**Kick-off: servo motor for hired packing lines**

Our customer hires out packing lines by the season. Each line is stripped, trucked, washed and rebuilt several times a year by depot fitters, and gets knocked about. They need an industrial AC servo motor for the belt-driven indexing axes: 400 a year. A stopped line costs them more than a motor, so this is a premium product.

**Performance**
- 11 N m without time limit, 35 N m peak, 2,000 rpm, both ways, bolted to the machine in air up to 40 °C.
- Belt pull of 1,000 N at the middle of the shaft end; bearings good for 20,000 h at full speed.
- 500 N endwise, either way, while pulleys are changed.
- The axes are level, so nothing needs holding with the power off.
- IP65 with the plugs on.
- The drive must be told before the winding overheats.

**Room and mass**
- 17 kg at most, for one fitter to lift.
- A bay 155 mm square and 360 mm deep behind the mounting face. Only the sockets may stand out of it, to 95 mm from the shaft axis.

**It must fit**
- A 95 H7 through bore. Older machines have four tapped M8 holes on a 165 mm circle; newer ones have four clearance holes for M8 on 125 mm. Both sets lie on the diagonals.
- Pulleys with a 28 mm bore, 50 mm long, for an 8 mm key.
- Threaded cable plugs to MIL-DTL-5015: insert 20-15 for power, 18-1 for signals.
- Drives on 230 V three-phase mains: 300 V bus, 10 A continuous, 30 A peak. They read a resolver or an encoder and have a thermistor trip input.

**Service**
- Depots change the shaft seal without opening the motor, and reach the feedback device without disturbing winding or rotor.

We machine, wind and assemble in house. Regular suppliers cover castings, forgings, mouldings, pressings, extrusions, sheet metal, rubber, printed parts, circuit boards, heat treatment, grinding, plating and paint.

# The design

## What the belt, the drive and the bay ask

At 2,000 rpm, 11 N m is 2,300 W at the shaft. The 300 V bus gives about 210 V between lines, which caps the winding's voltage. The 30 A peak sets the least torque per ampere. The belt sets the front bearing, and the bay sets the proportions.

## Where 11 N m comes from

Torque grows with bore squared times stack length. A 64 mm bore and a 150 mm stack need a shear of 11 / (2π × 0.032² × 0.15) = 11 kPa at the bore, modest enough to try without a fan.

| Choice | Taken | Weighed | Why it loses |
|---|---|---|---|
| Drive | rotor on the output shaft | 4 N m motor with 3:1 gearbox | must turn at 6,000 rpm; adds backlash and a wearing part |
| Proportions | bore 64, stack 150 | stack 75, bore 90 | stator grows to 148 mm, body to 161; the bay is 155 |
| | | bore 52, stack 227 | 402 mm behind the face; 360 allowed |
| Winding | 12 teeth, one coil each, 8 poles | 24 slots, coils spanning three | coil heads of different phases cross |
| Body | extruded profile | sand casting | the section is constant, so a casting only adds draft and machining |
| Feedback | resolver | incremental encoder | six signal wires, two supply and two trip fill all ten pins, with none left for commutation |

## Turns to suit a 300 V bus

The magnets reach 62 mm diameter, leaving a 1 mm magnetic gap. At 0.9 T peak a pole carries 0.9 × 2/π × 25.1 × 150 mm² = 2.2 mWb. With 24 turns a coil and four coils in series, I estimate 87 V between lines per 1,000 rpm and 1.33 N m/A hot.

- 11 N m takes 8.3 A; 35 N m takes about 27 A.
- 28 turns would generate 203 V at 2,000 rpm, leaving almost nothing to drive current. 20 turns would need 32 A at peak.
- A phase has 0.52 Ω cold, about 0.73 Ω hot. Copper loss is 3 × 8.3² × 0.73 = 150 W.

Three rows of magnets step by 5° to smooth the torque. A 0.3 mm glass band holds them and leaves 0.7 mm of running clearance.

## Holding the stack and taking its heat

The stack is shrunk into the housing, which carries torque and heat through one surface. Aluminium outgrows steel by 0.0012 mm per degree on 105 mm. The 0.2 mm fit therefore keeps 0.07 mm with the housing at 130 °C. Cold hoop stress averages up to 0.2/105 × 70,000 = 133 MPa, and is higher where the wall is thin; 6063-T6 may yield from about 170 MPa, so the stress there must be worked out before the die is ordered; that the profile stays elastic there is to be tested. A round key only sets the angle.

## Belt pull

The belt acts 49 mm ahead of the front bearing's centre, and the bearings stand 233 mm apart. The front one carries 1,000 × 282/233 = 1,210 N, the rear one 210 N. A 6206, rated at about 19.5 kN, lasts (19.5/1.21)³ = 4,190 million turns, or 35,000 h at 2,000 rpm. Bending on the 30 mm journal is 49 N m, or 18 MPa; the circlip groove beside it sees about as much, or some 55 MPa with a threefold notch effect; C45 bears about 250 MPa in rotating bending.

The front bearing is locked both ways, in a steel insert because a bare aluminium seat would open by 0.06 mm at 100 °C; the insert cuts that to between 0.02 and 0.03 mm. The rear 6204 slides, since housing and shaft grow differently. A wave washer preloads it with 130 N, and an O-ring round it resists creep.

## Two bolt circles round one body

The bolts on 165 mm sit 58.3 mm from each centre line, under the corners of a plain 118 mm square. So the body's corners are cut back 19 mm, which leaves 18 mm from bolt centre to wall and a straight run for a long key. The thinnest walls over the stack are nearly equal: 6.5 mm at mid-face, 6.8 mm on the diagonals. The 138 mm flange leaves 6.2 mm of metal outside these holes. The 125 mm circle is tapped M8 through the flange.

## Wires, heat and water

The connection board behind the coils runs nearly as hot as they do, so leads are soldered in and there is no plug inside. PTFE leads run to two box receptacles on the rear bell: three phases and earth to one, resolver and thermistors to the other. A tube on the bell's hub keeps the slack off the shaft. Three thermistors, one per phase, trip at 150 °C.

Greased O-rings seal flange, bell and can. Gaskets seal the receptacles, and a lip seal the shaft. The spigot rings are squeezed 22%.

## What each piece is made of, and how

| Piece | Material | Process and what it asks |
|---|---|---|
| Housing | 6063-T6 | extruded, sawn, bored; 87 m of profile a year |
| Flange, rear bell, feedback can | 6061-T6 | turned, then milled; no tooling at 400 a year |
| Rear plate | 5052-H32 | laser cut; closes the bell's screw holes |
| Shaft | C45 | turned, milled, seal track hardened, seats ground |
| Bearing insert | C45 | both seats turned in one chucking |
| Bearing retainer | S355 | laser cut, flat |
| Stator and rotor sheets | M400-50A | one die; the rotor sheet comes out of the stator's bore |
| Slot liners, wedges | PET film faced with aramid paper | die cut; liners folded |
| End insulators | PPS-GF40 | moulded; one shape for both ends, 1° draft |
| Coils | enamelled copper | needle wound; needs a 4 mm lane |
| Connection board | FR4 | etched, four layers |
| Balance plates | brass C360 | turned, drilled |

Bearings, magnets, resolver, receptacles, seals, thermistors, key and screws are bought.

## Order of assembly and service

1. Stack, insulate and wind the stator; solder the board; impregnate.
2. Heat the housing to 170 °C and lower the stator onto its shoulder.
3. Build the rotor with both bearings, then screw it into the flange by the retainer.
4. Slide the rotor in from the front. The 47 mm rear bearing passes the board's 50 mm hole.
5. Lead the wires through the bell's ports and screw the bell on.
6. Fit the resolver, solder the receptacles outside their ports, set the zero, fit plate and can.
7. Press in the shaft seal from outside; fit the key.

The can comes off to reach the resolver. Its leads are unsoldered at the signal receptacle.

## Check against the brief

- **11 N m continuous at 2,000 rpm:** current and voltage met (8.3 A of 10, about 186 V of 210). Temperature is to be tested. The rating leans on the machine's frame as a heat sink, so it does not hold on a bench.
- **35 N m peak:** about 27 A of 30 by estimate; how far the iron saturates at peak is to be tested. Missed at full speed: with generated, resistive and inductive volts a phase, 27 A at 2,000 rpm needs √((100 + 20)² + 59²) × √3 = 232 V, so full peak ends near 1,800 rpm. To reach 2,000 the drive must lead the current: 9 A set against the magnets brings the need down to √((120 − 20)² + (59 + 7)²) × √3 = 208 V, at √(27² + 9²) = 28.5 A. Before the winding is released, the buyer is to say whether the drives can do this or, if not, whether full peak up to 1,800 rpm is enough. The lead leaves only 2 V and 1.5 A to spare on estimated figures, so a sample winding must also show 35 N m at 2,000 rpm on such a drive.
- **Belt pull, 20,000 h:** met for fatigue, 35,000 h; grease life to be worked out with the bearing's maker from the temperature measured there, and to be tested.
- **500 N endwise:** met. Backward it passes circlip and retainer, forward the shaft shoulder and insert lip. The 6206 takes half its static rating endwise, 5.6 kN; the circlip's groove bears 500/64 = 8 MPa, each retainer screw 125 N.
- **No holding:** met, no brake.
- **IP65:** to be tested.
- **Overheating signal:** fitted, trips at 150 °C; whether it follows fast enough at peak current is to be tested.
- **Mass:** met by estimate, 15 kg of 17; to be weighed.
- **Room:** met; 138 mm square of 155, 325 mm of 360 behind the face. The receptacles reach 82 mm of 95 from the axis.
- **Bore, bolt circles, pulley, plugs:** met: 95 j6 pilot, 9 mm holes on 165 mm, M8 on 125 mm, 28 j6 shaft end 50 mm long with 8 mm key, inserts 20-15 and 18-1. On the 125 mm circle, screws must enter no more than 15.5 mm, or they press on the housing.
- **Seal and feedback service:** met.
- **Premium cost:** not costed.

Weak spots that stay open:
- The receptacles stand 23 mm off the body and can be knocked in transport. They need a removable guard, which isn't in the model yet.
- Taking off the bell means unsoldering both receptacles; neither depot job needs that.
- At the mouths of its end bores the housing's outer wall thins to 3.4 mm, and the metal between bore and M6 threads to 3 mm. Their strength against knocks must be worked out before release.
- The rear bearing's O-ring is squeezed only 10% so that the bearing can slide; its hold against creep needs a long run to prove. If it creeps, the groove must be shallower and the wave washer stiffer.

design.py (build123d, millimetres) builds the pieces and their assembly, and ends with product, the parts list, where each made piece names the folder of its shop programs. Its other words: bodies: what moves as one, the first standing still; joins: how the copies of a body hold; joints: a tree, each at 0 in the pose drawn; after: joints that move first; flexible: thin and springy; order: each copy with the way it comes from, and how far; show: about six seconds of the product at work; stands: false if it is held, hung or bolted down; mounted: what a wall, door or bench holds; along: threaded on before the wire is fixed; part_of: the larger machine; in_place: wound, tied or threaded where it sits; carries: the load of its use; yearly: how many are made in a year; spec: the ratings, loads, sizes and flows of such a product; drives: what moves each axis; tools: tool points with their payload; harnesses: wires and cables with their ends, holds and runs, cut to length. Part 1 of 2:

FILE: design.py
"""Brushless AC servo motor: 118 mm frame, 12 teeth, 8 poles, resolver feedback.

Round pieces are built about their own Z. Names that end in _X are stations along the
motor's axis, from the mounting face, positive toward the shaft end.
"""
from math import atan2, cos, degrees, hypot, radians, sin, sqrt, tan

from build123d import *


# Fits and edges
STATOR_SHRINK = 0.2  # steel in aluminium: 0.07 is left with the housing at 130 C, when the thermistors trip
INSERT_SHRINK = 0.08  # still tight with the flange at 100 C
CORE_PRESS = 0.04  # on a straight knurl, which takes up the scatter of the punched bores
BEARING_FIT = 0.01  # k5 journals, H6 floating seat
SPIGOT_PLAY = 0.06
LEAD_IN = 0.5
SEAL_LEAD_IN, PRESS_LEAD_IN = 1, 1
RING_LEAD_L, RING_LEAD_ANGLE = 2.3, 15  # ISO 3601-2, on bores that slide over an O-ring
PRY_W, PRY_DEPTH = 8, 1.5  # notches for a screwdriver, outside the seals
PITCH = {3: 0.5, 4: 0.7, 6: 1, 8: 1.25}
TAP_DRILL = {3: 2.5, 4: 3.3, 6: 5, 8: 6.8}
CLEARANCE = {3: 3.4, 4: 4.5, 6: 6.6}
DRILL_POINT = 140

# Body section
BODY = 118
REBATE, REBATE_R = 19, 6.5
EDGE_R, EDGE_BREAK = 1, 0.5
GROOVE_W, GROOVES_AT = 2, (22, 29)
TIE_M, TIE_AT = 6, (33, 52)  # one screw in each corner, all turned the same way round
TIE_CBORE_D, TIE_CBORE_DEPTH, TIE_THREAD = 11, 6.5, 18
DOWEL_D, DOWEL_L, DOWEL_AT = 4, 12, (-33, 52)
DOWEL_DEPTH, REAMER_ROOM, DOWEL_SLIP_D, DOWEL_SLIP_DEPTH = 7, 1, 4.1, 7

# Flange: made to order for its machine, and no IEC 60072 size. It takes a 95 H7 bore and four M8 on either circle.
FLANGE, FLANGE_T, FLANGE_R = 138, 15.5, 10
AXIS_Z = FLANGE / 2
BOLT_CIRCLE, BOLT_HOLE_D = 165, 9
TAPPED_CIRCLE, TAPPED_M = 125, 8
PILOT_D, PILOT_H = 95, 3  # j6
RELIEF_W, RELIEF_DEPTH = 3, 0.5
MOUTH_D = 37
SPIGOT_D = 110  # clears the keyway, so that the O-rings lie in an unbroken bore

# Housing, rear bell, rear plate and feedback can
HOUSING_L, BELL_L, PLATE_T, CAN_L = 218.5, 50, 2, 39
BELL_X = -FLANGE_T - HOUSING_L
PLATE_X = BELL_X - BELL_L
CAN_X = PLATE_X - PLATE_T
EXTRUDED_BORE, FRONT_SEAT_L, REAR_SEAT_L = 103, 14, 24
STATOR_LEAD_IN = 6
BELL_SPIGOT_L, BELL_ROOM_D, BELL_WALL = 11, 96, 13
HUB_D, HUB_X, HUB_BORE = 55, -244, 34
GUARD_D, GUARD_BORE, RECESS_D = 54, 49, 97  # the hub runs on as a tube up to the board, and shuts the wiring room off from the shaft
BOSS_D, BOSS_H = 74, 10
BELL_PRY_AT = (51.5, BODY / 2 - REBATE)
LEAD_SLOT_W, LEAD_SLOT_L, LEAD_SLOT_R, LEAD_SLOT_ANGLE = 6, 12, 30.8, 30  # passes the resolver's leads
ROOM_R, ROOM_W = (BELL_ROOM_D + HUB_D) / 4, (BELL_ROOM_D - HUB_D) / 2
BRIDGE_ANGLE, BRIDGE_SPAN = 135, 60  # parts the power side of the room from the signal side, and takes the earth screw
ROOM_START, ROOM_SPAN = BRIDGE_ANGLE + BRIDGE_SPAN / 2, 360 - BRIDGE_SPAN
EARTH_M, EARTH_THREAD = 4, 8.5
PORT_DEPTH, LUG_T, EARTH_WASHER = 24, 0.8, (4.3, 9, 0.5)
CAN_D, CAN_WALL, CAN_EDGE_R = 80, 3, 3
CAN_FOOT_D, CAN_FOOT_T = 100, 4
CAN_M, CAN_CIRCLE, CAN_THREAD = 4, 90, 8
PLATE_HOLE_D = BOSS_D + 0.4

# O-rings, all fitted with silicone grease
CORD, RING_GROOVE_W, RING_GROOVE_DEPTH = 2, 2.7, 1.55
CREEP_GROOVE_DEPTH = 1.8  # 10% squeeze: the bearing slides with about 25 N, a fifth of its preload
FRONT_RING_X, REAR_RING_X, CAN_RING_X = -22, -228, -290.5
BODY_RING, CAN_RING, CREEP_RING = 106, 70, 46.5  # bores

# Bearings: bore, outside, width
FRONT_BEARING, FRONT_BEARING_X = (30, 62, 16), -28  # 6206
REAR_BEARING, REAR_BEARING_X = (20, 47, 14), -260  # 6204
CREEP_RING_X = REAR_BEARING_X + REAR_BEARING[2] / 2
CLAMP_GAP = 0.2  # the outer ring stands this proud, so that the retainer clamps it
FLANGE_BACK_X = FRONT_BEARING_X + CLAMP_GAP
INSERT_D, INSERT_LIP_D, INSERT_LIP_T = 70, 55, 2
INSERT_CLOSING = 0.03  # its bore is turned this much over, and closes as it is shrunk in
INSERT_X = FRONT_BEARING_X + FRONT_BEARING[2] + INSERT_LIP_T
INSERT_L = INSERT_X - FLANGE_BACK_X
RETAINER_D, RETAINER_T = 96, 3
RETAINER_M, RETAINER_CIRCLE, RETAINER_THREAD = 4, 82, 11
SEAL_W, SEAL_X, SEAL_STOP_D = 4, 1, 34  # pressed into the mouth from outside
SEAL_TRACK_X = (-6, 2)  # induction hardened
CIRCLIP_ROOM_D, CIRCLIP_ROOM_L = 42, 2
CIRCLIP_GROOVE_D, CIRCLIP_GROOVE_W, CIRCLIP_T = 28.6, 1.6, 1.5  # DIN 471
CIRCLIP_X = FRONT_BEARING_X + FRONT_BEARING[2]
WAVE_D, WAVE_BORE, WAVE_T, WAVES, WAVE_GAP = 46, 39, 0.46, 4, 1.5
WAVE_FREE, WAVE_ROOM, WAVE_DRAWN = 3.8, 2, 2.3  # heights; 72 N/mm, so heat and tolerances leave 100 to 160 N

# Stator
TEETH, SHEET_T, SHEETS = 12, 0.5, 300
STACK_L = SHEETS * SHEET_T
STACK_FRONT_X = -53
STACK_X = STACK_FRONT_X - STACK_L
STATOR_D, STATOR_BORE = 105, 64
TOOTH_W, TOOTH_ROOT = 9, 46.2
SLOT_MOUTH, SLOT_ROOF, SLOT_R = 4, 33.2, 1  # the mouth, and a lane as wide between the coils, pass the winder's 3 mm needle
HALF_PITCH = 180 / TEETH
STATOR_PIN_D, STATOR_PIN_L, STATOR_PIN_ANGLE = 3, 30, 30  # round key behind a tooth, where the wall is thick
STATOR_PIN_X = STACK_FRONT_X - STATOR_PIN_L
PIN_NOTCH_D, PIN_GROOVE_PLAY = STATOR_PIN_D + 0.1, 0.4
LINER_T, LINER_LIP_R, LINER_PLAY = 0.25, 0.5, 0.2
WEDGE_W, WEDGE_T = 7.7, 0.8  # lies on the liner's lips: 3 of creepage from wire to iron at the mouth
INSULATOR_D, INSULATOR_BORE, INSULATOR_T, INSULATOR_H = 101, 64.5, 3, 17
INSULATOR_WALL, FENCE_T, FENCE_W, FENCE_H, FENCE_AT = 2.4, 1.5, 8, 12, 33.4
STOP_W, STOP_H, STOP_AT = 2, 2, 46.6  # a lug over each end of a liner keeps it from being dragged along
PEG_D, PEG_H, PEGS, PEG_START, PEG_NOTCH_W = 1.6, 2.5, 3, 105, 2
PEG_R = (INSULATOR_D - INSULATOR_WALL) / 2
DRAFT = 1
LINER_L = STACK_L + 2 * (INSULATOR_T - LINER_PLAY)  # 3 of creepage round each end
LINER_X = STACK_X - INSULATOR_T + LINER_PLAY
WIRE_D, ENAMEL_D, WIRE_PITCH = 1.2, 1.26, 1.3  # the wire is sold by its bare size, and drawn over its enamel
LAYER_PITCH = WIRE_PITCH * sin(radians(60))  # each layer lies in the grooves of the one beneath it
FIRST_STRAND = (34.8, 5.4)  # along the tooth, across it
# The places of the turns, layer by layer: 24 a coil, 96 a phase; 0.52 ohm, 2.6 mH, 87 V at 1000 rpm, 1.44 N m/A cold and 1.33 hot
LAYERS = (range(9), range(7, 0, -1), range(3, 9), (7, 6))
HEAD_BULGE, HEAD_CLIMBS = 1.2, (1, 2.4, 3.3)  # the layers cross at the rear head: the lift of each, and of the turn that climbs to it
BOARD_D, BOARD_BORE, BOARD_T = 100, 50, 1.6  # the rear bearing passes through it
BOARD_X = STACK_X - INSULATOR_H
TAIL_L = INSULATOR_H + BOARD_T + 1.2
TAIL_HOLE_D = 1.45
FED, PHASE_WAYS = (8, 9, 10), {"U": 1, "V": 2, "W": 3}  # the tooth on which each phase begins, and the pad of its lead
# The board runs as hot as the winding, so the leads are soldered into it. Their pads, seen from the rear: radius, angle
PHASE_LEADS_AT, PHASE_HOLE_D = ((33, 241), (38.5, 250), (33, 251)), 1.8
TRIP_LEADS_AT = ((32, 216), (35, 216))
SENSED = (4, 5, 6)  # the teeth whose coils carry a thermistor, one in each phase
SENSOR_D, SENSOR_L, SENSOR_AT = 3.5, 12, (40.65, 9.92)  # over its sleeve, in a groove of the third layer
SENSOR_PAD_R, SENSOR_PAD_ANGLES, SENSOR_HOLE_D = 29.5, (96, 156), 0.8

# Rotor
POLES, ROWS, ROW_STEP = 8, 3, 5
CORE_D, CORE_BORE = 54, 36
NIB_W, NIB_H = 1.6, 0.8
MAGNET_T, MAGNET_EDGE, MAGNET_SPAN, GLUE = 4, 1.4, 41, 0.03
ROW_L, MAGNET_PLAY = STACK_L / ROWS, 0.5
MAGNET_L = ROW_L - MAGNET_PLAY
BAND_T = 0.3
BALANCE_D, BALANCE_T, BALANCE_HOLES, BALANCE_HOLE_D, BALANCE_CIRCLE = 61, 4, 12, 4, 50

# Shaft
SHAFT_D, SEAT_L = 28, 50  # IEC 60072 diameter, 28 j6
SHOULDER_X, SHOULDER_CHAMFER = PILOT_H + 1, 0.3  # a hub stops here, clear of pilot and seal
SHAFT_L, LOAD_X = SHOULDER_X + SEAT_L, SHOULDER_X + SEAT_L / 2
KEY_W, KEY_H, KEY_L = 8, 7, 40  # DIN 6885
KEYWAY_DEPTH, KEYWAY_X = 4, 9
KEY_X, KEYWAY_FLOOR = KEYWAY_X + KEY_L / 2, SHAFT_D / 2 - KEYWAY_DEPTH
KEY_M, KEY_THREAD, KEY_CBORE_D, KEY_CBORE_DEPTH = 3, 6, 6, 2.4
COLLAR_D, WAIST_D, NECK_D = 39, 26, 18
TAIL_M, TAIL_PITCH, SHAFT_END_X = 12, 1, -320

# Size 21 frameless resolver
RESOLVER_D, RESOLVER_L, RESOLVER_X = 52.4, 25, -286
RESOLVER_ROTOR_D, RESOLVER_ROTOR_L, RESOLVER_BORE, RESOLVER_GAP = 32, 24, 12.7, 0.4
RESOLVER_NUT_X = RESOLVER_X - RESOLVER_ROTOR_L
CLEAT_D, CLEAT_T, CLEAT_M, CLEAT_CIRCLE, CLEAT_THREAD = 10, 2, 3, 59.4, 7.5
TAIL_WASHER, TAIL_NUT = (13, 24, 2.5), (18, 6)

# Box receptacles to MIL-DTL-5015: insert 20-15 (1 1/4-18 UNEF, seven size 12 pins) and 18-1 (1 1/8-18 UNEF, ten size 16 pins)
RECEPTACLE_X = -262.5
RECEPTACLE_H, RECEPTACLE_BASE_T = 22.2, 3.2
RECEPTACLE_BACK, CUP_L, PIN_SUNK, INSERT_SUNK = 11.5, 4, 2, 14.3
GASKET_T, GASKET_SET = 1, 0.8
RECEPTACLE_M, RECEPTACLE_THREAD = 3, 7.5
POWER = {"base": 38.1, "holes": 29.4, "barrel": 31.75, "back": 28.6, "port": 29, "pin": 2.4, "rings": ((7, 6, 60), (0, 1, 0))}
SIGNAL = {"base": 35, "holes": 27, "barrel": 28.6, "back": 25.4, "port": 26, "pin": 1.6, "rings": ((7, 8, 67.5), (2.2, 2, 90))}

# Screws: thread, length
FLANGE_SCREW, BELL_SCREW, RETAINER_SCREW, CAN_SCREW = (TIE_M, 25), (TIE_M, 55), (RETAINER_M, 12), (CAN_M, 12)
CLEAT_SCREW, KEY_SCREW, RECEPTACLE_SCREW, EARTH_SCREW = (CLEAT_M, 8), (KEY_M, 8), (RECEPTACLE_M, 10), (EARTH_M, 8)

# Stickers
STICKER_T = 0.2
TRIANGLE_SIDE, TRIANGLE_X = 21, -34.5
LABEL_L, LABEL_W, LABEL_X = 25, 41, -220


def polar(r, angle):
    return r * cos(radians(angle)), r * sin(radians(angle))


def spun(point, angle):
    """A point turned about the origin; a corner radius behind x and y is kept."""
    (c, s), (x, y, *rest) = polar(1, angle), point
    return (x * c - y * s, x * s + y * c, *rest)


def around(points, count, start=0):
    return [spun(p, start + 360 * k / count) for k in range(count) for p in points]


def on_circle(d, count, start=0):
    return around([(d / 2, 0)], count, start)


def outline(corners, plane=Plane.XY):
    """A sketch through corners (x, y) or (x, y, radius)."""
    with BuildSketch(plane) as sketch:
        with BuildLine():
            Polyline([c[:2] for c in corners], close=True)
        make_face()
        for radius in sorted({c[2] for c in corners if len(c) > 2}):
            spots = [c for c in corners if c[2:] == (radius,)]
            fillet([v for v in sketch.vertices() if any(hypot(v.X - c[0], v.Y - c[1]) < 1e-4 for c in spots)], radius)
    return sketch.sketch


def half_section(corners):
    """A sketch to revolve about Z, through corners (radius, z)."""
    return outline(corners, Plane.XZ)


def ring_section(bore, d, z0, z1):
    return half_section([(bore / 2, z0), (d / 2, z0), (d / 2, z1), (bore / 2, z1)])


def ring_groove(d, z, depth=RING_GROOVE_DEPTH):
    """The section of an O-ring groove in a spigot or bore of diameter d."""
    return ring_section(d - 2 * depth, d + 2 * depth, z - RING_GROOVE_W / 2, z + RING_GROOVE_W / 2)


def drilled_depth(m, thread):
    return thread + 3 * PITCH[m]


def point_length(d):
    return d / 2 / tan(radians(DRILL_POINT / 2))


def blind_hole(d, depth):
    with BuildPart() as hole:
        revolve(half_section([(0, 0), (d / 2, 0), (d / 2, -depth), (0, -depth - point_length(d))]), Axis.Z)
    return hole.part


def tapped_hole(m, thread):
    with BuildPart() as hole:
        add(blind_hole(TAP_DRILL[m], drilled_depth(m, thread)))
        Cylinder(m / 2, thread, align=DOWN)
    return hole.part


UP = (Align.CENTER, Align.CENTER, Align.MIN)
DOWN = (Align.CENTER, Align.CENTER, Align.MAX)

# Hole patterns
TIE_HOLES = around([TIE_AT], 4)
BOLT_HOLES = on_circle(BOLT_CIRCLE, 4, 45)
TAPPED_HOLES = on_circle(TAPPED_CIRCLE, 4, 45)
RETAINER_HOLES = on_circle(RETAINER_CIRCLE, 4)
CAN_HOLES = on_circle(CAN_CIRCLE, 4, 45)
CLEAT_HOLES = on_circle(CLEAT_CIRCLE, 3, 90)
BALANCING_HOLES = on_circle(BALANCE_CIRCLE, BALANCE_HOLES)
STATOR_PIN_AT = polar(STATOR_D / 2, STATOR_PIN_ANGLE)
EARTH_AT = polar(ROOM_R, BRIDGE_ANGLE)
BELL_PRY_NOTCHES, CAN_PRY_NOTCHES = around([BELL_PRY_AT], 2), on_circle(CAN_FOOT_D, 2)

# Outlines
LAND = BODY / 2 - REBATE
BODY_OUTLINE = around([(BODY / 2, LAND, EDGE_R), (LAND, LAND, REBATE_R), (LAND, BODY / 2, EDGE_R)], 4)
GROOVE_CENTRES = around([(BODY / 2, side * at) for at in GROOVES_AT for side in (-1, 1)], 4)


def slot_floor(inset=0):
    """The three corners at the bottom of a slot that lies along +X."""
    x, y = spun((TOOTH_ROOT - inset, TOOTH_W / 2 + inset), -HALF_PITCH)
    r = SLOT_R - inset
    return [(x, y, r), ((TOOTH_ROOT - inset) / cos(radians(HALF_PITCH)), 0, r), (x, -y, r)]


ROOF_HALF = SLOT_ROOF * tan(radians(HALF_PITCH)) - TOOTH_W / 2 / cos(radians(HALF_PITCH))
SLOT_NECK = [(STATOR_BORE / 2 - 1, -SLOT_MOUTH / 2), (SLOT_ROOF, -SLOT_MOUTH / 2), (SLOT_ROOF, -ROOF_HALF)]
SLOT_OUTLINE = SLOT_NECK + slot_floor() + [(x, -y) for x, y in reversed(SLOT_NECK)]


def liner_line(inset):
    """From one lip under a tooth's tip round the slot to the other."""
    x, r = SLOT_ROOF + inset, LINER_LIP_R - inset
    y = x * tan(radians(HALF_PITCH)) - (TOOTH_W / 2 + inset) / cos(radians(HALF_PITCH))
    return [(x, -SLOT_MOUTH / 2), (x, -y, r), *slot_floor(inset), (x, y, r), (x, SLOT_MOUTH / 2)]


def strand(layer, place, side):
    """Where the wire lies in the slot on one side of a tooth on +X."""
    along, across = FIRST_STRAND
    return along + (place + layer % 2 / 2) * WIRE_PITCH, side * (across + layer * LAYER_PITCH)


def head_rise(k):
    """How far from the stack the wire begins its k-th bend; the even ones are at the front."""
    here, there = WINDING[k][0], WINDING[k + 1][0]
    return INSULATOR_T + k % 2 * (HEAD_CLIMBS[here] if there > here else here * HEAD_BULGE)


WINDING = [(layer, place, side) for layer, places in enumerate(LAYERS) for place in places for side in (1, -1)]
STRANDS = [strand(*lay) for lay in WINDING]
CROSSINGS = list(zip(STRANDS, STRANDS[1:]))
RISES = [head_rise(k) for k in range(len(CROSSINGS))]
START_PADS, END_PADS = (around([(x, -y)], TEETH) for x, y in (STRANDS[0], STRANDS[-1]))
SENSOR_PADS = [polar(SENSOR_PAD_R, angle) for angle in SENSOR_PAD_ANGLES]
PHASE_PADS, TRIP_PADS = ([polar(*at) for at in places] for places in (PHASE_LEADS_AT, TRIP_LEADS_AT))


def contact_places(size):
    """Clockwise from the key, as the pins are lettered."""
    return [polar(r, first - 360 * k / count) for r, count, first in size["rings"] for k in range(count)]


def base_holes(size):
    return around([(size["holes"] / 2, size["holes"] / 2)], 4)


# Turned contours (radius, z)
def step_up(d, z, way, chamfer=LEAD_IN):
    """The chamfered start of an outside diameter that runs from z toward way."""
    return [(d / 2 - chamfer, z), (d / 2, z + way * chamfer)]


def step_in(d, z, way, chamfer=LEAD_IN):
    """The chamfered mouth of a bore that runs from z toward way."""
    return [(d / 2 + chamfer, z), (d / 2, z + way * chamfer)]


def ring_lead_in(d, z, way):
    """The same for a bore that slides over an O-ring."""
    return [(d / 2 + RING_LEAD_L * tan(radians(RING_LEAD_ANGLE)), z), (d / 2, z + way * RING_LEAD_L)]


SPIGOT_FIT_D, BOSS_FIT_D = SPIGOT_D - SPIGOT_PLAY, BOSS_D - SPIGOT_PLAY
FLANGE_PILOT = [*step_up(PILOT_D, PILOT_H, -1), (PILOT_D / 2, 0)]
FLANGE_SPIGOT = [*step_up(SPIGOT_FIT_D, FLANGE_BACK_X, 1, SEAL_LEAD_IN), (SPIGOT_FIT_D / 2, -FLANGE_T)]
FLANGE_BORE = [*step_in(INSERT_D, FLANGE_BACK_X, 1), (INSERT_D / 2, INSERT_X), (CIRCLIP_ROOM_D / 2, INSERT_X),
               (CIRCLIP_ROOM_D / 2, INSERT_X + CIRCLIP_ROOM_L), (SEAL_STOP_D / 2, INSERT_X + CIRCLIP_ROOM_L), (SEAL_STOP_D / 2, SEAL_X - SEAL_W)]
FLANGE_MOUTH = [*step_in(MOUTH_D, PILOT_H, -1), (MOUTH_D / 2, SEAL_X - SEAL_W)]

STACK_SHOULDER = STACK_FRONT_X - BELL_X
HOUSING_REAR_BORE = [*ring_lead_in(SPIGOT_D, 0, 1), (SPIGOT_D / 2, REAR_SEAT_L), (STATOR_D / 2, REAR_SEAT_L + STATOR_LEAD_IN),
                     (STATOR_D / 2, STACK_SHOULDER), (EXTRUDED_BORE / 2, STACK_SHOULDER)]
HOUSING_FRONT_BORE = [*ring_lead_in(SPIGOT_D, HOUSING_L, -1), (SPIGOT_D / 2, HOUSING_L - FRONT_SEAT_L),
                      (EXTRUDED_BORE / 2, HOUSING_L - FRONT_SEAT_L)]

HUB_Z, POCKET_Z = HUB_X - BELL_X, REAR_BEARING_X - WAVE_ROOM - BELL_X
FLOOR_Z, BOSS_Z, RESOLVER_Z = BELL_WALL - BELL_L, -BELL_L - BOSS_H, RESOLVER_X - BELL_X
PORT_Z = RECEPTACLE_X - BELL_X
FLOOR_X, BOSS_X = BELL_X + FLOOR_Z, BELL_X + BOSS_Z
CLEAT_X = BOSS_X - CLAMP_GAP
BELL_SPIGOT = [*step_up(SPIGOT_FIT_D, BELL_SPIGOT_L, -1), (SPIGOT_FIT_D / 2, 0)]
BELL_BOSS = [*step_up(BOSS_FIT_D, BOSS_Z, 1), (BOSS_FIT_D / 2, -BELL_L)]
POCKET_D = REAR_BEARING[1] + BEARING_FIT
BELL_FRONT_BORE = [*step_in(GUARD_BORE, BELL_SPIGOT_L, -1, PRESS_LEAD_IN), (GUARD_BORE / 2, HUB_Z), (POCKET_D / 2, HUB_Z - PRESS_LEAD_IN),
                   (POCKET_D / 2, POCKET_Z), (HUB_BORE / 2, POCKET_Z), (HUB_BORE / 2, RESOLVER_Z)]
BELL_REAR_BORE = [*step_in(RESOLVER_D, BOSS_Z, 1), (RESOLVER_D / 2, RESOLVER_Z)]
POWER_SEAT = Plane((-BODY / 2, 0, PORT_Z), (0, 0, 1), (-1, 0, 0))
SIGNAL_SEAT = Plane((0, BODY / 2, PORT_Z), (1, 0, 0), (0, 1, 0))

CAN_OUTSIDE = [(CAN_D / 2, CAN_L, CAN_EDGE_R), (CAN_D / 2, CAN_FOOT_T, 1), *step_up(CAN_FOOT_D, CAN_FOOT_T, -1)]
CAN_FOOT = step_up(CAN_FOOT_D, 0, 1)
CAN_BORE = [*ring_lead_in(BOSS_D, 0, 1), (BOSS_D / 2, CAN_L - CAN_WALL, 1), (0, CAN_L - CAN_WALL)]

INSERT_SEAT_D, INSERT_BORE_D = INSERT_D + INSERT_SHRINK, FRONT_BEARING[1] + INSERT_CLOSING
INSERT_BORE = [*step_in(INSERT_BORE_D, 0, 1), (INSERT_BORE_D / 2, INSERT_L - INSERT_LIP_T), (INSERT_LIP_D / 2, INSERT_L - INSERT_LIP_T),
               (INSERT_LIP_D / 2, INSERT_L)]

FRONT_JOURNAL_D, REAR_JOURNAL_D = FRONT_BEARING[0] + BEARING_FIT, REAR_BEARING[0] + BEARING_FIT
CORE_SEAT_D, RESOLVER_SEAT_D = CORE_BORE + CORE_PRESS, RESOLVER_BORE - 0.02
COLLAR_X, CORE_SEAT_X = STACK_FRONT_X + BALANCE_T, STACK_X - BALANCE_T - 2
WAIST_X, NECK_X = REAR_BEARING_X + REAR_BEARING[2], REAR_BEARING_X - 1
THREAD_X = RESOLVER_NUT_X + 1
THREAD_RELIEF_D, THREAD_RELIEF_W = 10.4, 2.5
SHAFT_FRONT = [*step_up(SHAFT_D, SHAFT_L, -1, 1), (SHAFT_D / 2, SHOULDER_X), *step_up(FRONT_JOURNAL_D, SHOULDER_X, -1, SHOULDER_CHAMFER),
               (FRONT_JOURNAL_D / 2, FRONT_BEARING_X), *step_up(COLLAR_D, FRONT_BEARING_X, -1, 1)]
SHAFT_REAR = [*step_up(TAIL_M, SHAFT_END_X, 1, 0.8), (TAIL_M / 2, THREAD_X), (RESOLVER_SEAT_D / 2, THREAD_X + 1), (RESOLVER_SEAT_D / 2, RESOLVER_X),
              *step_up(NECK_D, RESOLVER_X, 1), (NECK_D / 2, NECK_X), *step_up(REAR_JOURNAL_D, NECK_X, 1), (REAR_JOURNAL_D / 2, WAIST_X),
              *step_up(WAIST_D, WAIST_X, 1), (WAIST_D / 2, CORE_SEAT_X, 2), *step_up(CORE_SEAT_D, CORE_SEAT_X, 1, 1), (CORE_SEAT_D / 2, COLLAR_X),
              (COLLAR_D / 2, COLLAR_X)]


# Made pieces
def make_flange():
    """Drive-end shield; z = 0 is the mounting face."""
    with BuildPart() as flange:
        with BuildSketch():
            RectangleRounded(FLANGE, FLANGE, FLANGE_R)
        extrude(amount=-FLANGE_T)
        chamfer(flange.edges().group_by(Axis.Z)[-1], EDGE_BREAK)
        revolve(half_section([(0, PILOT_H), *FLANGE_PILOT, (0, 0)]), Axis.Z)
        revolve(half_section([(0, FLANGE_BACK_X), *FLANGE_SPIGOT, (0, -FLANGE_T)]), Axis.Z)
        revolve(half_section([(0, FLANGE_BACK_X), *FLANGE_BORE, *reversed(FLANGE_MOUTH), (0, PILOT_H)]), Axis.Z, mode=Mode.SUBTRACT)
        revolve(ring_groove(SPIGOT_D, FRONT_RING_X), Axis.Z, mode=Mode.SUBTRACT)
        revolve(ring_section(PILOT_D, PILOT_D + 2 * RELIEF_W, -RELIEF_DEPTH, 0), Axis.Z, mode=Mode.SUBTRACT)
        with Locations(BOLT_HOLES):
            Hole(BOLT_HOLE_D / 2)
        with Locations(TAPPED_HOLES):
            Hole(TAPPED_M / 2)
        with Locations(TIE_HOLES):
            CounterBoreHole(CLEARANCE[TIE_M] / 2, TIE_CBORE_D / 2, TIE_CBORE_DEPTH)
        with Locations([Location((x, y, FLANGE_BACK_X), (180, 0, 0)) for x, y in RETAINER_HOLES]):
            add(tapped_hole(RETAINER_M, RETAINER_THREAD), mode=Mode.SUBTRACT)
        with Locations(Location((*DOWEL_AT, -FLANGE_T), (180, 0, 0))):
            add(blind_hole(DOWEL_SLIP_D, DOWEL_SLIP_DEPTH), mode=Mode.SUBTRACT)
    return flange.part


def housing_section():
    """The extruded profile."""
    with BuildSketch() as section:
        add(outline(BODY_OUTLINE))
        with Locations(GROOVE_CENTRES):
            Circle(GROOVE_W / 2, mode=Mode.SUBTRACT)
        Circle(EXTRUDED_BORE / 2, mode=Mode.SUBTRACT)
        with Locations(polar(EXTRUDED_BORE / 2, STATOR_PIN_ANGLE)):
            SlotOverall(STATOR_D - EXTRUDED_BORE + STATOR_PIN_D + 2 * PIN_GROOVE_PLAY, STATOR_PIN_D + PIN_GROOVE_PLAY,
                        rotation=STATOR_PIN_ANGLE, mode=Mode.SUBTRACT)
    return section.sketch


def make_housing():
    """Stator housing; z = 0 is its rear end."""
    with BuildPart() as housing:
        extrude(housing_section(), HOUSING_L, dir=(0, 0, 1))
        revolve(half_section([(0, 0), *HOUSING_REAR_BORE[:-1], (0, STACK_SHOULDER)]), Axis.Z, mode=Mode.SUBTRACT)
        revolve(half_section([(0, HOUSING_L), *HOUSING_FRONT_BORE[:-1], (0, HOUSING_L - FRONT_SEAT_L)]), Axis.Z, mode=Mode.SUBTRACT)
        for z, flip in ((0, 180), (HOUSING_L, 0)):
            with Locations([Location((x, y, z), (flip, 0, 0)) for x, y in TIE_HOLES]):
                add(tapped_hole(TIE_M, TIE_THREAD), mode=Mode.SUBTRACT)
            with Locations(Location((*DOWEL_AT, z), (flip, 0, 0))):
                add(blind_hole(DOWEL_D - 0.2, DOWEL_DEPTH + REAMER_ROOM), mode=Mode.SUBTRACT)
                Cylinder(DOWEL_D / 2, DOWEL_DEPTH, align=DOWN, mode=Mode.SUBTRACT)
    return housing.part


def make_rear_bell():
    """Rear shield with the wiring room round its bearing hub; z = 0 lies on the housing."""
    with BuildPart() as bell:
        extrude(outline(BODY_OUTLINE), BELL_L, dir=(0, 0, -1))
        chamfer(bell.edges().group_by(Axis.Z)[-1], EDGE_BREAK)  # the seam against the housing
        with Locations(BELL_PRY_NOTCHES):
            Cylinder(PRY_W / 2, PRY_DEPTH, align=DOWN, mode=Mode.SUBTRACT)
        revolve(half_section([(0, BELL_SPIGOT_L), *BELL_SPIGOT, (0, 0)]), Axis.Z)
        revolve(half_section([(0, BOSS_Z), *BELL_BOSS, (0, -BELL_L)]), Axis.Z)
        revolve(half_section([(0, BELL_SPIGOT_L), *BELL_FRONT_BORE, *reversed(BELL_REAR_BORE), (0, BOSS_Z)]), Axis.Z, mode=Mode.SUBTRACT)
        revolve(ring_section(GUARD_D, RECESS_D, HUB_Z, BELL_SPIGOT_L), Axis.Z, mode=Mode.SUBTRACT)
        with BuildSketch(Plane.XY.offset(FLOOR_Z)):
            with BuildLine(mode=Mode.PRIVATE):
                middle = CenterArc((0, 0), ROOM_R, ROOM_START, ROOM_SPAN)
            SlotArc(middle, ROOM_W)
        extrude(amount=HUB_Z - FLOOR_Z, dir=(0, 0, 1), mode=Mode.SUBTRACT)
        for d, x in ((SPIGOT_D, REAR_RING_X), (BOSS_D, CAN_RING_X)):
            revolve(ring_groove(d, x - BELL_X), Axis.Z, mode=Mode.SUBTRACT)
        revolve(ring_groove(REAR_BEARING[1], CREEP_RING_X - BELL_X, CREEP_GROOVE_DEPTH), Axis.Z, mode=Mode.SUBTRACT)
        with Locations([Location((x, y, -BELL_L), (180, 0, 0)) for x, y in TIE_HOLES]):
            CounterBoreHole(CLEARANCE[TIE_M] / 2, TIE_CBORE_D / 2, TIE_CBORE_DEPTH)
        with Locations([Location((x, y, -BELL_L), (180, 0, 0)) for x, y in CAN_HOLES]):
            add(tapped_hole(CAN_M, CAN_THREAD), mode=Mode.SUBTRACT)
        with Locations([Location((x, y, BOSS_Z), (180, 0, 0)) for x, y in CLEAT_HOLES]):
            add(tapped_hole(CLEAT_M, CLEAT_THREAD), mode=Mode.SUBTRACT)
        with Locations((*EARTH_AT, HUB_Z)):
            add(tapped_hole(EARTH_M, EARTH_THREAD), mode=Mode.SUBTRACT)
        with BuildSketch(Plane.XY.offset(BOSS_Z)):
            with Locations(polar(LEAD_SLOT_R, LEAD_SLOT_ANGLE)):
                SlotOverall(LEAD_SLOT_L, LEAD_SLOT_W, rotation=LEAD_SLOT_ANGLE + 90)
        extrude(amount=FLOOR_Z - BOSS_Z, mode=Mode.SUBTRACT)
        with Locations(DOWEL_AT):
            add(blind_hole(DOWEL_SLIP_D, DOWEL_SLIP_DEPTH), mode=Mode.SUBTRACT)
        for seat, size in ((POWER_SEAT, POWER), (SIGNAL_SEAT, SIGNAL)):
            with Locations(seat):
                Cylinder(size["port"] / 2, PORT_DEPTH, align=DOWN, mode=Mode.SUBTRACT)
                with Locations(base_holes(size)):
                    add(tapped_hole(RECEPTACLE_M, RECEPTACLE_THREAD), mode=Mode.SUBTRACT)
    return bell.part


def make_rear_plate():
    """Closes the counterbores of the bell's screws."""
    with BuildPart() as plate:
        extrude(outline(BODY_OUTLINE), PLATE_T, dir=(0, 0, 1))
        Hole(PLATE_HOLE_D / 2)
        with Locations(CAN_HOLES):
            Hole(CLEARANCE[CAN_M] / 2)
    return plate.part


def make_feedback_can():
    with BuildPart() as can:
        revolve(half_section([(0, CAN_L), *CAN_OUTSIDE, *reversed(CAN_FOOT), *CAN_BORE]), Axis.Z)
        with Locations(CAN_HOLES):
            Hole(CLEARANCE[CAN_M] / 2)
        with Locations(CAN_PRY_NOTCHES):
            Cylinder(PRY_W / 2, PRY_DEPTH, align=UP, mode=Mode.SUBTRACT)
    return can.part


def make_bearing_insert():
    """Steel seat of the locked bearing; z = 0 is its open end."""
    with BuildPart() as insert:
        revolve(half_section([*INSERT_BORE, *step_up(INSERT_SEAT_D, INSERT_L, -1, PRESS_LEAD_IN), (INSERT_SEAT_D / 2, 0)]), Axis.Z)
    return insert.part


def make_bearing_retainer():
    with BuildPart() as retainer:
        Cylinder(RETAINER_D / 2, RETAINER_T, align=UP)
        Hole(INSERT_LIP_D / 2)
        with Locations(RETAINER_HOLES):
            Hole(CLEARANCE[RETAINER_M] / 2)
    return retainer.part


def make_shaft():
    """z = 0 lies in the mounting face; the keyway looks toward -Y."""
    with BuildPart() as shaft:
        revolve(half_section([(0, SHAFT_L), *SHAFT_FRONT, *reversed(SHAFT_REAR), (0, SHAFT_END_X)]), Axis.Z)
        revolve(ring_section(CIRCLIP_GROOVE_D, COLLAR_D, CIRCLIP_X, CIRCLIP_X + CIRCLIP_GROOVE_W), Axis.Z, mode=Mode.SUBTRACT)
        revolve(ring_section(THREAD_RELIEF_D, NECK_D, THREAD_X - THREAD_RELIEF_W, THREAD_X), Axis.Z, mode=Mode.SUBTRACT)
        with BuildSketch(Plane.XZ.offset(KEYWAY_FLOOR)):
            with Locations((0, SHAFT_L)):
                SlotOverall(2 * (SHAFT_L - KEYWAY_X), KEY_W, rotation=90)
        extrude(amount=KEY_H, mode=Mode.SUBTRACT)
        with Locations(Location((0, -KEYWAY_FLOOR, KEY_X), (90, 0, 0))):
            add(tapped_hole(KEY_M, KEY_THREAD), mode=Mode.SUBTRACT)
    return shaft.part


def make_stator_lamination():
    with BuildPart() as lamination:
        with BuildSketch():
            Circle((STATOR_D + STATOR_SHRINK) / 2)
            Circle(STATOR_BORE / 2, mode=Mode.SUBTRACT)
            with PolarLocations(0, TEETH, HALF_PITCH):
                add(outline(SLOT_OUTLINE), mode=Mode.SUBTRACT)
            with Locations(STATOR_PIN_AT):
                Circle(PIN_NOTCH_D / 2, mode=Mode.SUBTRACT)  # also lines the sheets up in the stacking fixture
        extrude(amount=SHEET_T)
    return lamination.part


def make_rotor_lamination():
    """The nibs space the magnets."""
    with BuildPart() as lamination:
        with BuildSketch():
            Circle(CORE_D / 2)
            with PolarLocations(CORE_D / 2, POLES, 180 / POLES):
                Rectangle(2 * NIB_H, NIB_W)
            Circle(CORE_BORE / 2, mode=Mode.SUBTRACT)
        extrude(amount=SHEET_T)
    return lamination.part


def make_balance_plate():
    """Ends the rotor stack; its holes take the balancing weights."""
    with BuildPart() as plate:
        Cylinder(BALANCE_D / 2, BALANCE_T, align=UP)
        Hole(CORE_BORE / 2)
        chamfer(plate.edges().group_by(Axis.Z)[-1], LEAD_IN)
        with Locations(BALANCING_HOLES):
            Hole(BALANCE_HOLE_D / 2)
    return plate.part


def make_slot_liner():
    with BuildPart() as liner:
        extrude(outline(liner_line(0) + liner_line(LINER_T)[::-1]), LINER_L, dir=(0, 0, 1))
    return liner.part


def make_slot_wedge():
    with BuildPart() as wedge:
        Box(WEDGE_T, WEDGE_W, LINER_L, align=(Align.MIN, Align.CENTER, Align.MIN))
    return wedge.part


def saddle_pockets():
    """The hollows under the saddles of an end insulator."""
    with BuildPart() as pocket:
        with BuildSketch():
            with Locations(((FENCE_AT + PEG_R) / 2, 0)):
                RectangleRounded(PEG_R - FENCE_AT - 3, TOOTH_W - 3.4, 1.5)
        extrude(amount=INSULATOR_T + TOOTH_W / 2 - 2, taper=10)
    with BuildPart() as pockets:
        with PolarLocations(0, TEETH):
            add(pocket.part)
    return pockets.part


def make_end_insulator():
    """Coil former on one end of the stack: a saddle and a fence on each tooth, a stop for each liner, and a rim that carries the board."""
    rim, lean = INSULATOR_D / 2, INSULATOR_H * tan(radians(DRAFT))
    with BuildPart() as tooth:
        with BuildSketch(Plane.YZ.offset(FENCE_AT)):
            with Locations((0, INSULATOR_T)):
                Circle(TOOTH_W / 2)
                Rectangle(TOOTH_W, TOOTH_W, align=(Align.CENTER, Align.MIN), mode=Mode.INTERSECT)
        extrude(amount=PEG_R - FENCE_AT)
        with BuildSketch(Plane.XY.offset(INSULATOR_T)):
            with Locations((FENCE_AT, 0)):
                Rectangle(FENCE_T, FENCE_W)
        extrude(amount=FENCE_H - INSULATOR_T, taper=DRAFT)
    with BuildPart() as insulator:
        with BuildSketch():
            Circle(PEG_R)
            Circle(INSULATOR_BORE / 2, mode=Mode.SUBTRACT)
            with PolarLocations(0, TEETH, HALF_PITCH):
                add(outline(SLOT_OUTLINE), mode=Mode.SUBTRACT)
        extrude(amount=INSULATOR_T)
        revolve(half_section([(rim - INSULATOR_WALL, 0), (rim, 0), (rim - lean, INSULATOR_H), (rim - INSULATOR_WALL + lean, INSULATOR_H)]), Axis.Z)
        with PolarLocations(0, TEETH):
            add(tooth.part)
        with BuildSketch(Plane.XY.offset(INSULATOR_T)):
            with PolarLocations((STOP_AT + PEG_R) / 2, TEETH, HALF_PITCH):
                Rectangle(PEG_R - STOP_AT, STOP_W)
        extrude(amount=STOP_H, taper=DRAFT)
        with Locations((0, 0, INSULATOR_H)), PolarLocations(PEG_R, PEGS, PEG_START):
            Cone(PEG_D / 2, PEG_D / 2 - 0.1, PEG_H, align=UP)
        add(saddle_pockets(), mode=Mode.SUBTRACT)
    return insulator.part


def make_coil():
    """One wire wound round a tooth on +X; z = 0 is the stack's rear end, past which both tails run."""
    with BuildPart() as coil:
        with BuildLine() as path:
            z = -TAIL_L
            for k, (here, there) in enumerate(CROSSINGS):
                start, z = z, -RISES[k] if k % 2 else STACK_L + RISES[k]
                Line((*here, start), (*here, z))
                TangentArc((*here, z), (*there, z), tangent=(0, 0, (-1) ** k))
            Line((*STRANDS[-1], z), (*STRANDS[-1], -TAIL_L))
        with BuildSketch(Plane.XY.offset(-TAIL_L)):
            with Locations(STRANDS[0]):
                Circle(ENAMEL_D / 2)
        sweep(path=path.wire())
    return coil.part


def make_connection_board():
    """Joins the coils in three strings of four, and these in a star; its top looks to the rear."""
    with BuildPart() as board:
        with BuildSketch():
            Circle(BOARD_D / 2)
            Circle(BOARD_BORE / 2, mode=Mode.SUBTRACT)
            with PolarLocations(PEG_R + PEG_NOTCH_W, PEGS, PEG_START):
                SlotCenterToCenter(2 * PEG_NOTCH_W, PEG_NOTCH_W, mode=Mode.SUBTRACT)
        extrude(amount=BOARD_T)
        with Locations(START_PADS + END_PADS):
            Hole(TAIL_HOLE_D / 2)
        with Locations(SENSOR_PADS + TRIP_PADS):
            Hole(SENSOR_HOLE_D / 2)
        with Locations(PHASE_PADS):
            Hole(PHASE_HOLE_D / 2)
    return board.part


# Bought pieces
def make_magnet():
    seat, half = CORE_D / 2 + GLUE, MAGNET_SPAN / 2
    with BuildPart() as magnet:
        with BuildSketch():
            with BuildLine():
                back = ThreePointArc(polar(seat, -half), (seat, 0), polar(seat, half))
                crown = ThreePointArc(polar(seat + MAGNET_EDGE, -half), (CORE_D / 2 + MAGNET_T, 0), polar(seat + MAGNET_EDGE, half))
                Line(back @ 0, crown @ 0)
                Line(back @ 1, crown @ 1)
            make_face()
        extrude(amount=MAGNET_L, dir=(0, 0, 1))
    return magnet.part


def make_ring(bore, d, length):
    with BuildPart() as ring:
        Cylinder(d / 2, length, align=UP)
        Hole(bore / 2)
    return ring.part


def make_rotor_band():
    over = CORE_D + 2 * MAGNET_T
    return make_ring(over, over + 2 * BAND_T, STACK_L)


def make_inner_ring(bore, d, width):
    with BuildPart() as ring:
        Cylinder((bore + 0.32 * (d - bore)) / 2, width, align=UP)
        Hole(bore / 2)
        chamfer(ring.edges().filter_by(GeomType.CIRCLE).group_by(Edge.radius)[0], 1)
    return ring.part


def make_outer_ring(bore, d, width):
    """With balls, cage and the two sunk seals."""
    inside, land = bore + 0.32 * (d - bore) + 0.1, d - 0.28 * (d - bore)
    with BuildPart() as ring:
        Cylinder(d / 2, width, align=UP)
        chamfer(ring.edges().filter_by(GeomType.CIRCLE), 1)
        Hole(inside / 2)
        with Locations((0, 0, 0), (0, 0, width)):
            Cylinder(land / 2, 1, mode=Mode.SUBTRACT)
    return ring.part


def make_shaft_seal():
    """z = 0 is its closed side, which looks outward."""
    r, lip = MOUTH_D / 2, FRONT_BEARING[0] / 2 - 0.15
    with BuildPart() as seal:
        revolve(half_section([(lip + 1, 0), (r - LEAD_IN, 0), (r, LEAD_IN), (r, SEAL_W), (r - 1.2, SEAL_W), (r - 1.2, 1.2), (lip + 1.8, 1.2),
                              (lip + 1.2, SEAL_W - 0.3), (lip + 0.5, SEAL_W - 0.3), (lip, SEAL_W - 1), (lip + 1, 1.2)]), Axis.Z)
    return seal.part


def make_circlip():
    r = CIRCLIP_GROOVE_D / 2
    with BuildPart() as circlip:
        with BuildSketch():
            with Locations((-0.8, 0)):
                Circle(r + 2.7)
            with Locations([polar(r + 2.4, side * 11) for side in (-1, 1)]):
                Circle(2.6)
                Circle(1, mode=Mode.SUBTRACT)
            Circle(r, mode=Mode.SUBTRACT)
            Rectangle(2 * r, 1.6, align=(Align.MIN, Align.CENTER), mode=Mode.SUBTRACT)
        extrude(amount=CIRCLIP_T)
    return circlip.part


def make_wave_washer():
    """A split ring, drawn a little into the outer ring that it presses on."""
    rise, steps = WAVE_DRAWN - WAVE_T, 12
    with BuildPart() as wave:
        for k in range(steps + 1):
            angle, z = 360 / WAVES * k / steps, rise * (1 - cos(radians(360 * k / steps))) / 2
            with BuildSketch(Plane((0, 0, z), (*polar(1, angle), 0), (*polar(1, angle - 90), 0))):
                with Locations((WAVE_BORE / 2, 0)):
                    Rectangle((WAVE_D - WAVE_BORE) / 2, WAVE_T, align=Align.MIN)
        loft(ruled=True)
    with BuildPart() as washer:
        with PolarLocations(0, WAVES):
            add(wave.part)
        Box(WAVE_D, WAVE_GAP, 2 * WAVE_FREE, align=(Align.MIN, Align.CENTER, Align.CENTER), mode=Mode.SUBTRACT)
    return washer.part


def make_o_ring(bore):
    with BuildPart() as ring:
        Torus((bore + CORD) / 2, CORD / 2)
    return ring.part


def make_key():
    with BuildPart() as key:
        with BuildSketch():
            SlotOverall(KEY_L, KEY_W)
        extrude(amount=KEY_H)
        chamfer(key.edges().filter_by(Plane.XY), 0.4)
        with Locations((0, 0, KEY_H)):
            CounterBoreHole(CLEARANCE[KEY_M] / 2, KEY_CBORE_D / 2, KEY_CBORE_DEPTH)
    return key.part


def make_thermistor():
    """One of the three beads, in its sleeve."""
    with BuildPart() as bead:
        Cylinder(SENSOR_D / 2, SENSOR_L, align=UP)
        fillet(bead.edges().sort_by(Axis.Z)[0], 1)
    return bead.part


def make_resolver_stator():
    groove_z = RESOLVER_X - CLEAT_X  # its flank stands proud of the boss, so that the cleats bear on it
    with BuildPart() as stator:
        Cylinder((RESOLVER_D - SPIGOT_PLAY) / 2, RESOLVER_L, align=UP)
        chamfer(stator.edges().filter_by(GeomType.CIRCLE), LEAD_IN)
        Hole(RESOLVER_ROTOR_D / 2 + RESOLVER_GAP)
        revolve(ring_section(CLEAT_CIRCLE - CLEAT_D - 0.4, CLEAT_CIRCLE, groove_z, groove_z + CLEAT_T + 0.4), Axis.Z, mode=Mode.SUBTRACT)
    return stator.part


def make_resolver_rotor():
    with BuildPart() as rotor:
        Cylinder(RESOLVER_ROTOR_D / 2, RESOLVER_ROTOR_L, align=UP)
        Hole(RESOLVER_BORE / 2)
        chamfer(rotor.edges().filter_by(GeomType.CIRCLE), LEAD_IN)
    return rotor.part


def receptacle_base(size):
    with BuildSketch() as base:
        RectangleRounded(size["base"], size["base"], (size["base"] - size["holes"]) / 2)
        with Locations(base_holes(size)):
            Circle(1.6, mode=Mode.SUBTRACT)
    return base.sketch


def make_receptacle(size):
    """Shell and insert; z = 0 is the underside of its base."""
    r, wall, nose, floor = size["barrel"] / 2, 2.3, 2.5, RECEPTACLE_H - INSERT_SUNK
    with BuildPart() as shell:
        extrude(receptacle_base(size), RECEPTACLE_BASE_T)
        fillet(shell.faces().sort_by(Axis.Z)[-1].outer_wire().edges(), 0.8)
        revolve(half_section([(0, -RECEPTACLE_BACK), *step_up(size["back"], -RECEPTACLE_BACK, 1), (size["back"] / 2, 1), (r, 1),
                              (r, RECEPTACLE_H - nose - 1), (r - 1, RECEPTACLE_H - nose), (r - 1, RECEPTACLE_H), (r - wall, RECEPTACLE_H),
                              (r - wall, floor), (0, floor)]), Axis.Z)
        with Locations((0, r - wall - 0.3, floor)):
            Box(1.8, 1.4, INSERT_SUNK - 1, align=UP)  # polarising key
        with Locations(contact_places(size)):
            Hole(size["pin"] / 2)
    return shell.part


def make_contact(size):
    """A pin with its solder cup, at its height in the receptacle."""
    r, cup = size["pin"] / 2, size["pin"] / 2 + 0.4
    with BuildPart() as contact:
        revolve(half_section([(0, RECEPTACLE_H - PIN_SUNK), (r, RECEPTACLE_H - PIN_SUNK, 0.8 * r), (r, -RECEPTACLE_BACK), (cup, -RECEPTACLE_BACK),
                              (cup, -RECEPTACLE_BACK - CUP_L), (0, -RECEPTACLE_BACK - CUP_L)]), Axis.Z)
    return contact.part


def make_gasket(size):
    with BuildPart() as gasket:
        extrude(receptacle_base(size), GASKET_T)
        Hole(size["port"] / 2)
    return gasket.part


def make_warning_sticker():
    with BuildPart() as sticker:
        with BuildSketch() as sketch:
            RegularPolygon(TRIANGLE_SIDE / sqrt(3), 3)
            fillet(sketch.vertices(), 1.2)
        extrude(amount=STICKER_T)
    return sticker.part


def make_label():
    with BuildPart() as label:
        with BuildSketch():
            RectangleRounded(LABEL_L, LABEL_W, 1)
        extrude(amount=STICKER_T)
    return label.part


def make_cap_screw(m, length):
    """ISO 4762."""
    head, socket = {3: (5.5, 2.5), 4: (7, 3), 6: (10, 5)}[m]
    with BuildPart() as screw:
        Cylinder(head / 2, m, align=UP)
        Cylinder(m / 2, length, align=DOWN)
        ends = screw.edges().filter_by(GeomType.CIRCLE).sort_by(Axis.Z)
        chamfer([ends[0], ends[-1]], m / 10)
        with BuildSketch(Plane.XY.offset(m)):
            RegularPolygon(socket / 2, 6, major_radius=False)
        extrude(amount=-0.55 * m, mode=Mode.SUBTRACT)
    return screw.part


def make_pan_screw(m, length):
    """ISO 7045."""
    head, height = {3: (5.6, 2.4), 4: (8, 3.1)}[m]
    with BuildPart() as screw:
        revolve(half_section([(0, height), (head / 2, height, 0.55 * height), (head / 2, 0), (m / 2, 0),
                              *reversed(step_up(m, -length, 1, m / 10)), (0, -length)]), Axis.Z)
        with BuildSketch(Plane.XY.offset(height)):
            Rectangle(head / 2, m / 4)
            Rectangle(m / 4, head / 2)
        extrude(amount=-0.6 * height, mode=Mode.SUBTRACT)
    return screw.part


def make_nut():
    """Thin nut with a fine thread, DIN 439 B; its outside is that of ISO 4035."""
    with BuildPart() as nut:
        with BuildSketch():
            RegularPolygon(TAIL_NUT[0] / 2, 6, major_radius=False)
        extrude(amount=TAIL_NUT[1])
        Hole(TAIL_M / 2)
    return nut.part


def make_dowel(d, length):
    """ISO 2338."""
    with BuildPart() as dowel:
        Cylinder(d / 2, length, align=UP)
        chamfer(dowel.edges().filter_by(GeomType.CIRCLE), d / 10)
    return dowel.part


# Places
def fore(x, at=(0, 0), angle=0):
    """At station x, with Z toward the shaft end and Y up."""
    return Plane((x, 0, AXIS_Z), (0, 1, 0), (1, 0, 0)).location * Rot(0, 0, angle) * Pos(*at)


def aft(x, at=(0, 0)):
    """The same place, with Z toward the rear."""
    return fore(x, at) * Rot(0, 180, 0)


def row_angle(row):
    return (row - (ROWS - 1) / 2) * ROW_STEP


POWER_PLACE = fore(BELL_X) * POWER_SEAT.location * Pos(0, 0, GASKET_SET)
SIGNAL_PLACE = fore(BELL_X) * SIGNAL_SEAT.location * Pos(0, 0, GASKET_SET)
KEY_PLACE = Location((KEY_X, 0, AXIS_Z - KEYWAY_FLOOR), (180, 0, 0))
UNDER_BASE = Pos(0, 0, -(GASKET_T + GASKET_SET) / 2)
TOOTH_ANGLES = [2 * HALF_PITCH * k for k in range(TEETH)]

MAGNET_PLACES = [(STACK_FRONT_X - (row + 1) * ROW_L + MAGNET_PLAY / 2, row_angle(row) + 360 * k / POLES) for row in range(ROWS) for k in range(POLES)]
SENSOR_X = LINER_X + SENSOR_L
SENSOR_PLACES = [spun(SENSOR_AT, 180 - TOOTH_ANGLES[k]) for k in SENSED]

if __name__ == "__main__":
    stator_lamination, rotor_lamination = make_stator_lamination(), make_rotor_lamination()
    liner, wedge, insulator, coil = make_slot_liner(), make_slot_wedge(), make_end_insulator(), make_coil()
    magnet, balance_plate, dowel, body_ring = make_magnet(), make_balance_plate(), make_dowel(DOWEL_D, DOWEL_L), make_o_ring(BODY_RING)
    power_contact, signal_contact = make_contact(POWER), make_contact(SIGNAL)
    cleat, bead = make_ring(CLEAT_M + 0.2, CLEAT_D, CLEAT_T), make_thermistor()
    flange_screw, bell_screw = make_cap_screw(*FLANGE_SCREW), make_cap_screw(*BELL_SCREW)
    retainer_screw, can_screw = make_cap_screw(*RETAINER_SCREW), make_cap_screw(*CAN_SCREW)
    cleat_screw, receptacle_screw = make_cap_screw(*CLEAT_SCREW), make_pan_screw(*RECEPTACLE_SCREW)
    assembly = Compound(children=[
        fore(BELL_X) * make_housing(),  # Housing-1
        fore(0) * make_flange(),  # Flange-1
        fore(BELL_X) * make_rear_bell(),  # Rear bell-1
        aft(PLATE_X) * make_rear_plate(),  # Rear plate-1
        aft(CAN_X) * make_feedback_can(),  # Feedback can-1
        fore(FLANGE_BACK_X) * make_bearing_insert(),  # Bearing insert-1
        aft(FRONT_BEARING_X) * make_bearing_retainer(),  # Bearing retainer-1
        *[fore(STACK_FRONT_X - (k + 1) * SHEET_T) * stator_lamination for k in range(SHEETS)],  # Stator lamination
        fore(STATOR_PIN_X, STATOR_PIN_AT) * make_dowel(STATOR_PIN_D, STATOR_PIN_L),  # Stator pin-1
        *[fore(LINER_X, angle=a + HALF_PITCH) * liner for a in TOOTH_ANGLES],  # Slot liner
        *[fore(LINER_X, (SLOT_ROOF + LINER_T, 0), a + HALF_PITCH) * wedge for a in TOOTH_ANGLES],  # Slot wedge
        fore(STACK_FRONT_X) * insulator,  # End insulator-1
        aft(STACK_X) * insulator,  # End insulator-2
        *[fore(STACK_X, angle=180 - a) * coil for a in TOOTH_ANGLES],  # Coil
        aft(BOARD_X) * make_connection_board(),  # Connection board-1
        *[aft(SENSOR_X, at) * bead for at in SENSOR_PLACES],  # Thermistor
        fore(0) * make_shaft(),  # Shaft-1
        *[fore(STACK_FRONT_X - (k + 1) * SHEET_T, angle=row_angle(k * ROWS // SHEETS)) * rotor_lamination for k in range(SHEETS)],  # Rotor lamination
        *[fore(x) * balance_plate for x in (STACK_FRONT_X, STACK_X - BALANCE_T)],  # Balance plate
        *[fore(x, angle=a) * magnet for x, a in MAGNET_PLACES],  # Magnet
        fore(STACK_X) * make_rotor_band(),  # Rotor band-1
        KEY_PLACE * make_key(),  # Key-1
        KEY_PLACE * Pos(0, 0, KEY_H - KEY_CBORE_DEPTH) * make_pan_screw(*KEY_SCREW),  # Key screw-1
        fore(FRONT_BEARING_X) * make_inner_ring(*FRONT_BEARING),  # Front inner ring-1
        fore(FRONT_BEARING_X) * make_outer_ring(*FRONT_BEARING),  # Front outer ring-1
        fore(REAR_BEARING_X) * make_inner_ring(*REAR_BEARING),  # Rear inner ring-1
        fore(REAR_BEARING_X) * make_outer_ring(*REAR_BEARING),  # Rear outer ring-1
        fore(CIRCLIP_X) * make_circlip(),  # Circlip-1
        fore(REAR_BEARING_X - WAVE_ROOM) * make_wave_washer(),  # Wave washer-1
        aft(SEAL_X) * make_shaft_seal(),  # Shaft seal-1
        *[fore(x) * body_ring for x in (FRONT_RING_X, REAR_RING_X)],  # Body O-ring
        fore(CAN_RING_X) * make_o_ring(CAN_RING),  # Can O-ring-1
        fore(CREEP_RING_X) * make_o_ring(CREEP_RING),  # Bearing O-ring-1
        aft(RESOLVER_X) * make_resolver_stator(),  # Resolver stator-1
        aft(RESOLVER_X) * make_resolver_rotor(),  # Resolver rotor-1
        aft(RESOLVER_NUT_X) * make_ring(*TAIL_WASHER),  # Resolver washer-1
        aft(RESOLVER_NUT_X - TAIL_WASHER[2]) * make_nut(),  # Resolver nut-1
        *[aft(CLEAT_X, at) * cleat for at in CLEAT_HOLES],  # Resolver cleat
        *[aft(CLEAT_X - CLEAT_T, at) * cleat_screw for at in CLEAT_HOLES],  # Cleat screw
        POWER_PLACE * make_receptacle(POWER),  # Power receptacle-1
        *[POWER_PLACE * Pos(*at) * power_contact for at in contact_places(POWER)],  # Power pin
        POWER_PLACE * UNDER_BASE * make_gasket(POWER),  # Power gasket-1
        SIGNAL_PLACE * make_receptacle(SIGNAL),  # Signal receptacle-1
        *[SIGNAL_PLACE * Pos(*at) * signal_contact for at in contact_places(SIGNAL)],  # Signal pin
        SIGNAL_PLACE * UNDER_BASE * make_gasket(SIGNAL),  # Signal gasket-1
        *[POWER_PLACE * Pos(*at, RECEPTACLE_BASE_T) * receptacle_screw for at in base_holes(POWER)],  # Receptacle screw
        *[SIGNAL_PLACE * Pos(*at, RECEPTACLE_BASE_T) * receptacle_screw for at in base_holes(SIGNAL)],  # Receptacle screw
        *[fore(-TIE_CBORE_DEPTH, at) * flange_screw for at in TIE_HOLES],  # Flange screw
        *[aft(PLATE_X + TIE_CBORE_DEPTH, at) * bell_screw for at in TIE_HOLES],  # Bell screw
        *[aft(FRONT_BEARING_X - RETAINER_T, at) * retainer_screw for at in RETAINER_HOLES],  # Retainer screw
        *[aft(CAN_X - CAN_FOOT_T, at) * can_screw for at in CAN_HOLES],  # Can screw
        fore(HUB_X + LUG_T, EARTH_AT) * make_ring(*EARTH_WASHER),  # Earth washer-1
        fore(HUB_X + LUG_T + EARTH_WASHER[2], EARTH_AT) * make_pan_screw(*EARTH_SCREW),  # Earth screw-1
        *[fore(x - DOWEL_L / 2, DOWEL_AT) * dowel for x in (-FLANGE_T, BELL_X)],  # Dowel
        Location((TRIANGLE_X, TRIANGLE_SIDE / 8, AXIS_Z + BODY / 2), (0, 0, -90)) * make_warning_sticker(),  # Warning sticker-1
        Location((LABEL_X, -BODY / 2, AXIS_Z), (90, 0, 0)) * make_label(),  # Label-1
    ])


def copies(name, count, first=1):
    return [f"{name}-{k}" for k in range(first, first + count)]


def bought_screw(standard, size, finish="zinc steel"):
    return {"bought": f"{standard} M{size[0]}x{size[1]}", "finish": finish}


def put(names, way, travel):
    return {"put": [names] if isinstance(names, str) else names, "from": list(way), "travel": travel}


def radial(angle):
    return [0, *polar(1, angle)]


def inside(x, r, angle):
    """A point at station x and radius r; 90 degrees is the top and 180 the side with the power receptacle."""
    return list(fore(x, polar(r, angle)).position)
